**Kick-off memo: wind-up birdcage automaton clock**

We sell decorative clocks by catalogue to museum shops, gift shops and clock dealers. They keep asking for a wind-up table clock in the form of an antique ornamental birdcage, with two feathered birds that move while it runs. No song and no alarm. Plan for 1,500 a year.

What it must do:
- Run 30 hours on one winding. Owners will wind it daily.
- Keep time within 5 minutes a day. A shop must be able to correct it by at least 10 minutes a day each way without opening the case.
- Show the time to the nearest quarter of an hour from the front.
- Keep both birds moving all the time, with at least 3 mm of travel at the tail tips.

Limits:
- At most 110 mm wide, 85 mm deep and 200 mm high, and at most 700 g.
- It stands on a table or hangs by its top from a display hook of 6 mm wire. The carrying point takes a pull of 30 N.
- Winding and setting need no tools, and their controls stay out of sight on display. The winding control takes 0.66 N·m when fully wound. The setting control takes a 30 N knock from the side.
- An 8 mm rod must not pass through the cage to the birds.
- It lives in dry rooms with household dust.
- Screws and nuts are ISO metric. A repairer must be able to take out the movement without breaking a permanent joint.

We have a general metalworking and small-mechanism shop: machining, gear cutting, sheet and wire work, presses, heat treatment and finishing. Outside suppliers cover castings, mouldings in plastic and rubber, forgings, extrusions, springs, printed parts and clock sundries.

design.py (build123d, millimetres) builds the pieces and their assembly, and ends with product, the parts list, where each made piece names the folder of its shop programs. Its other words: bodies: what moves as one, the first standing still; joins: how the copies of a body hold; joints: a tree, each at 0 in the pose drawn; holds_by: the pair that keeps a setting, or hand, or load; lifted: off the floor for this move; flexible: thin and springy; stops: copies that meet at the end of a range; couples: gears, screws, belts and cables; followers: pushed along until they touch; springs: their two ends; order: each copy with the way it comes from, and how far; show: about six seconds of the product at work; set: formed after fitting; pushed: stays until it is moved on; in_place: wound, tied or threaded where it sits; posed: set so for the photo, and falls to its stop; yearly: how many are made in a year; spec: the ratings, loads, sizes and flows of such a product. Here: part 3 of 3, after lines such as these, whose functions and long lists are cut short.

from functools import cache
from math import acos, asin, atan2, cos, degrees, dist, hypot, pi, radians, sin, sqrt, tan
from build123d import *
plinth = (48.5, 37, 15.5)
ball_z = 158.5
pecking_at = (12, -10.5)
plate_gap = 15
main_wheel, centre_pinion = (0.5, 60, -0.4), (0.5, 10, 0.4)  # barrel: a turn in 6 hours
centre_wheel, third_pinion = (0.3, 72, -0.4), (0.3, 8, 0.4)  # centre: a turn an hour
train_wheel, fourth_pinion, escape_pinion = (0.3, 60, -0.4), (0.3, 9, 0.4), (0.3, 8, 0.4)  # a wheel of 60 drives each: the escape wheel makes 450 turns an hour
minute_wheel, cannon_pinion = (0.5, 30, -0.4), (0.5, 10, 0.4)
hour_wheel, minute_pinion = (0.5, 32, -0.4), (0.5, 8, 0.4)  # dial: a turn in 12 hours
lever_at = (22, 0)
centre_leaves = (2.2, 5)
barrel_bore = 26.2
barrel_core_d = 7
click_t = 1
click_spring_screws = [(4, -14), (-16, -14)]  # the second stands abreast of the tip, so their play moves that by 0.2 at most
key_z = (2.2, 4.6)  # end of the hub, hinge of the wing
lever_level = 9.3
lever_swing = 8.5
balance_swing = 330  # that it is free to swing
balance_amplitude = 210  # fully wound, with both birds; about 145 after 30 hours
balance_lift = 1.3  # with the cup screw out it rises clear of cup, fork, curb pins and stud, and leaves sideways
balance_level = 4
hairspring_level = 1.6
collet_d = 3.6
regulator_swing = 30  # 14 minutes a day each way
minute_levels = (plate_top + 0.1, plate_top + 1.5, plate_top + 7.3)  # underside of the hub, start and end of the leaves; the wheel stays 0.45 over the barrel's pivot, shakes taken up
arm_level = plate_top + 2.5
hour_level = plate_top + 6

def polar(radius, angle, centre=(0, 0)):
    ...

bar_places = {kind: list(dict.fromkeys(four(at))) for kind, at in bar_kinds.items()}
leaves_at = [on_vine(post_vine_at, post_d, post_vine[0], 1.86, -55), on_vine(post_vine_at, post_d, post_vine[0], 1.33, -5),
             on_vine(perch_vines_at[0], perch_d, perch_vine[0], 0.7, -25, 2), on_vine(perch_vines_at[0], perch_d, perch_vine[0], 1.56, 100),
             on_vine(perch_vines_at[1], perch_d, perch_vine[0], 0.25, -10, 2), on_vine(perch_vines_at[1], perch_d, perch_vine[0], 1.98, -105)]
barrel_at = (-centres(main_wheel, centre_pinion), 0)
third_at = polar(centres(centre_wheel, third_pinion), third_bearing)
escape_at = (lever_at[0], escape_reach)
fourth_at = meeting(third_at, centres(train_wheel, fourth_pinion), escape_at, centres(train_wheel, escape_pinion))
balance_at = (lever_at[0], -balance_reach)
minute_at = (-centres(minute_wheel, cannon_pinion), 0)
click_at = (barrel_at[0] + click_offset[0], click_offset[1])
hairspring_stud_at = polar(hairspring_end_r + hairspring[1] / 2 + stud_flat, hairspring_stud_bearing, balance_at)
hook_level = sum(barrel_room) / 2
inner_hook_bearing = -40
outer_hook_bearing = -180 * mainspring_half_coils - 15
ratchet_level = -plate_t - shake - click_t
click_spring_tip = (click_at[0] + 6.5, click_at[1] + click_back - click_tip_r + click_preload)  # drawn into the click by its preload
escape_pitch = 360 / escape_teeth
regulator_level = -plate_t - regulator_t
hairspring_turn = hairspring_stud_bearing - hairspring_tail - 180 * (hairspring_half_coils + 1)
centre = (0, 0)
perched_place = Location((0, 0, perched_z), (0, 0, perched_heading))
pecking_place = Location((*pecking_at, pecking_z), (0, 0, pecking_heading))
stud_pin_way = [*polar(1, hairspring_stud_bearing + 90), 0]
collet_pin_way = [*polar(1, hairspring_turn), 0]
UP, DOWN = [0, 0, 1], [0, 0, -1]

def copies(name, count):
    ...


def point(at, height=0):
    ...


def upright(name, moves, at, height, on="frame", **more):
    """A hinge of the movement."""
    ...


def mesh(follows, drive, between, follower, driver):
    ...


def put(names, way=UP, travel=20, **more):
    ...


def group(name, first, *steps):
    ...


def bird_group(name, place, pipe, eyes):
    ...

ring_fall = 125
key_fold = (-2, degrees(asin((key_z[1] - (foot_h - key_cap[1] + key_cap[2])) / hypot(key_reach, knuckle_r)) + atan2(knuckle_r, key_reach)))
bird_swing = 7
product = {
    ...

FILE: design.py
    "joints": [
        # It turns only anticlockwise, and 10 turns ahead of the barrel at most
        upright("wind", "winding arbor", barrel_at, 0, holds_by=["Click-1", "Ratchet-1"]),
        {"name": "unfold", "type": "hinge", "on": "winding arbor", "moves": "key wing", "at": [*barrel_at, key_z[1]], "axis": [0, -1, 0], "range": list(key_fold),
         "holds_by": ["Key pin-1", "Key wing-1"], "lifted": True},
        upright("click", "click", click_at, ratchet_level, range=[-10, 0]),
        upright("barrel", "barrel", barrel_at, hook_level),
        upright("centre", "centre wheel", centre, centre_leaves[0]),
        upright("set", "minute arbor", centre, centre_leaves[0], on="centre wheel", holds_by=["Friction collar-1", "Centre pinion-1"]),
        upright("third", "third wheel", third_at, plate_gap / 2),
        upright("fourth", "fourth wheel", fourth_at, plate_gap / 2),
        upright("escape", "escape wheel", escape_at, plate_gap / 2),
        upright("lever", "lever", lever_at, lever_level, range=[-lever_swing, lever_swing]),
        upright("balance", "balance", balance_at, balance_level, range=[-balance_swing, balance_swing]),
        upright("regulate", "regulator", balance_at, regulator_level, range=[-regulator_swing, regulator_swing], holds_by=["Bowed washer-1", "Regulator-1"]),
        upright("minute wheel", "minute wheel", minute_at, minute_levels[1]),
        upright("dial", "dial", centre, hour_level),
        upright("upper bird", "upper bird", centre, arm_level, range=[-bird_swing, bird_swing]),
        upright("floor bird", "floor bird", pecking_at, arm_level, range=[-bird_swing, bird_swing]),
        {"name": "ring", "type": "hinge", "on": "frame", "moves": "ring", "at": [0, 0, ball_z], "axis": [1, 0, 0], "range": [-ring_fall, ring_fall], "holds_by": "hand", "posed": True},
    ],
    "stops": [
        *[{"joint": "unfold", "at": end, "between": ["Key wing-1", stop]} for end, stop in zip(key_fold, ("Key hub-1", "Key cap-1"))],
        {"joint": "lever", "at": -lever_swing, "between": ["Pallet lever-1", "Banking pin-1"]},
        {"joint": "lever", "at": lever_swing, "between": ["Pallet lever-1", "Banking pin-2"]},
        *[{"joint": "regulate", "at": way * regulator_swing, "between": ["Regulator-1", "Bottom cover-1"]} for way in (-1, 1)],
        *[{"joint": "ring", "at": way * ring_fall, "between": ["Carrying ring-1", "Cap-1"]} for way in (-1, 1)],
    ],
    "followers": [
        # The impulse pin only unlocks the lever; the escape wheel then drives lever, birds and balance
        {"joint": "lever", "between": ["Pallet lever-1", "Impulse pin-1"], "pushed": True},
        {"joint": "upper bird", "between": ["Upper fork-1", "Drive pin-1"], "pushed": True},
        {"joint": "floor bird", "between": ["Floor fork-1", "Drive pin-2"], "pushed": True},
        {"joint": "escape", "between": ["Escape wheel-1", "Pallet pin-1", "Pallet pin-2"], "toward": 1, "runs_on": escape_pitch},
        {"joint": "click", "between": ["Click-1", "Ratchet-1"], "toward": 1},
    ],
    # The spring drives barrel, centre, third, fourth and escape wheel in that order; they are listed from the escapement, which says how far they may go
    "couples": [
        mesh("fourth", "escape", ["Train wheel-2", "Escape pinion-1"], train_wheel, escape_pinion),
        mesh("third", "fourth", ["Train wheel-1", "Fourth pinion-1"], train_wheel, fourth_pinion),
        mesh("centre", "third", ["Centre wheel-1", "Third pinion-1"], centre_wheel, third_pinion),
        mesh("barrel", "centre", ["Barrel-1", "Centre pinion-1"], main_wheel, centre_pinion),
        # The minute wheel follows the whole turn of the minute arbor: "centre", through the friction, as well as "set"
        mesh("minute wheel", "set", ["Minute wheel-1", "Cannon pinion-1"], minute_wheel, cannon_pinion),
        mesh("dial", "minute wheel", ["Hour wheel-1", "Minute pinion-1"], hour_wheel, minute_pinion),
    ],
    "springs": [
        {"copy": "Mainspring-1", "from": ["winding arbor", point(polar(barrel_core_d / 2, inner_hook_bearing, barrel_at), hook_level)],
         "to": ["barrel", point(polar(barrel_bore / 2, outer_hook_bearing, barrel_at), hook_level)]},
        {"copy": "Hairspring-1", "from": ["frame", point(hairspring_stud_at, hairspring_level)], "to": ["balance", point(polar(collet_d / 2, hairspring_turn, balance_at), hairspring_level)]},
        {"copy": "Click spring-1", "from": ["frame", point(click_spring_screws[0], ratchet_level + click_t / 2)], "to": ["click", point(click_spring_tip, ratchet_level + click_t / 2)]},
    ],
    "order": [
        group("winding arbor", "Barrel arbor-1", put("Arbor hook-1", [*polar(1, inner_hook_bearing), 0], 8)),
        group("barrel", "Barrel-1", put("Spring hook-1", [*polar(-1, outer_hook_bearing), 0], 4), put("@winding arbor"), {"put": ["Mainspring-1"], "in_place": "wound"}, put("Barrel lid-1")),
        group("centre wheel", "Centre pinion-1", put("Centre wheel-1", DOWN)),
        group("centre", "Minute arbor-1", put("Friction spring-1", DOWN), put("@centre wheel", DOWN), put("Friction collar-1", DOWN)),
        group("third", "Third pinion-1", put("Train wheel-1")),
        group("fourth", "Fourth pinion-1", put("Train wheel-2")),
        group("escape", "Escape pinion-1", put("Escape wheel-1")),
        group("lever", "Pallet lever-1", put(["Pallet pin-1", "Pallet pin-2", "Guard pin-1"]), put("Lever arbor-1", DOWN)),
        group("hairspring", "Hairspring collet-1", put("Hairspring-1", collet_pin_way, 1.2), put("Collet pin-1", collet_pin_way, 1.2)),
        group("roller", "Roller-1", put("Impulse pin-1", DOWN)),
        group("balance", "Balance staff-1", put("@roller"), put("Balance wheel-1", DOWN), put("@hairspring", DOWN)),
        group("regulator", "Regulator-1", put(["Curb pin-1", "Curb pin-2"])),
        group("lower plate", "Lower plate-1", put("@regulator", DOWN), put("Bowed washer-1", DOWN), put("Lower cup-1", DOWN), put("Hairspring stud-1"), put("Click-1", DOWN), put("Click stud-1", DOWN),
              put("Click spring-1", DOWN), put(copies("Click screw", 2), DOWN), put(copies("Click nut", 2))),
        group("minute wheel", "Minute pinion-1", put("Minute wheel-1", DOWN)),
        group("pallet arm", "Pallet arm-1", put(copies("Drive pin", 2))),
        group("upper staff", "Upper staff-1", put("Upper fork-1", DOWN)),
        group("floor staff", "Floor staff-1", put("Floor fork-1", DOWN)),
        group("hour tube", "Hour tube-1", put("Tube bush-1"), put("Hour wheel-1", DOWN)),
        group("movement", "Upper plate-1",
              put(copies("Pillar", 4) + copies("Banking pin", 2), DOWN), put(copies("Bridge spacer", 2) + ["Cup bush-1", "Staff cup-1"]), put("@minute wheel"), put("Minute stud-1"),
              *[put("@" + name, DOWN) for name in ("escape", "lever", "fourth", "third", "barrel", "centre", "lower plate")],
              put(copies("Pillar nut", 4), DOWN), put("Ratchet-1", DOWN), put("Ratchet clip-1", [1, 0, 0], 8),
              # The balance goes into the closed frame from the side; a part turn threads its spring through the stud
              {"put": ["@balance"], "path": [[0, 0, balance_lift], [25, 0, 0]]}, put("Cup screw-1"), put("Cup nut-1"), put("Stud pin-1", stud_pin_way, 15),
              put("Cannon pinion-1"), put("Setting knob-1", DOWN), put("Knob screw-1", [1, 0, 0], 5), put("@pallet arm"), put("@upper staff"), put("@floor staff"),
              put("Bridge-1", UP, 80), put(copies("Bridge screw", 2)), put("Hour washer-1", UP, 80), put("@hour tube", UP, 80)),
        group("dial", "Dial cup-1", put("Numeral ring-1"), put("Dial cone-1")),
        bird_group("Upper bird", perched_place, "Bird sleeve-1", ["Eye-1", "Eye-2"]),
        bird_group("Floor bird", pecking_place, "Bird sleeve-2", ["Eye-3", "Eye-4"]),
        group("works", "Floor plate-1",
              put(["Post-1", "Floor bush-1"]), put(copies("Mounting spacer", 3), DOWN), put("Perch arm-1", [1, 0, 0]), put("Perch arm-2", [-1, 0, 0]),
              {"put": ["Post vine-1", "Perch vine-1", "Perch vine-2"], "in_place": "wound"},
              *[put(name, list(place.z_axis.direction), 4) for name, place in zip(copies("Vine leaf", 6), leaves_at)],
              put("Guide bush-1"), put("Pointer-1"), put("@movement", DOWN, 75), put(copies("Mounting screw", 3), DOWN, 25), put("@dial", UP, 36), put("Dial screw-1", [0, 1, 0], 5), put("@upper bird"),
              {"put": ["@floor bird"], "path": [[0, 0, 8], [0, -40, 0]]}),
        group("key", "Key hub-1", put("Key wing-1", DOWN), put("Key pin-1", [0, 1, 0], 22)),
        group("cover", "Bottom cover-1", put("Key cap seat-1", DOWN)),
        group("cage", "Cap washer-1", *[put(copies(f"Bar {kind}", len(places)), UP, 110) for kind, places in bar_places.items()],
              put("Band-2", DOWN, 90), put("Band-1", DOWN, 30), put("Foot frame-1", DOWN),
              put("Cap-1"), put("Finial-1"), put("Cap nut-1", DOWN, 10), put("Carrying ring-1")),
        {"put": ["Base-1"]},
        put(copies("Foot", 4), DOWN, 8), put("@works", UP, 45), put(copies("Floor screw", 4), UP, 10),
        put("@cover", DOWN), put(copies("Cover screw", 4), DOWN, 10), put("@key", DOWN), put("Key cap-1", DOWN),
        put("@cage", UP, 90), put(copies("Cage screw", 4), UP, 8),
    ],
    "show": [
        {"move": {"wind": 360}, "seconds": 1},
        {"move": {"set": -1080}, "seconds": 1.8},
        *[{"move": {"balance": way * balance_amplitude}, "seconds": 1 / 3} for way in (1, -1) * 5],
        {"move": {"balance": 0}, "seconds": 1 / 6},
    ],
    "spec": {
        "size": [2 * plinth[0], 2 * plinth[1], 181],
        "grams": 630,
        "loads": [
            {"on": "Carrying ring-1", "newtons": 30, "way": UP},  # five times its weight
            {"on": "Setting knob-1", "newtons": 30, "way": [1, 0, 0]},  # a knock
            {"joint": "wind", "newton_metres": 0.66},  # finger and thumb, against a fully wound spring
        ],
    },
}
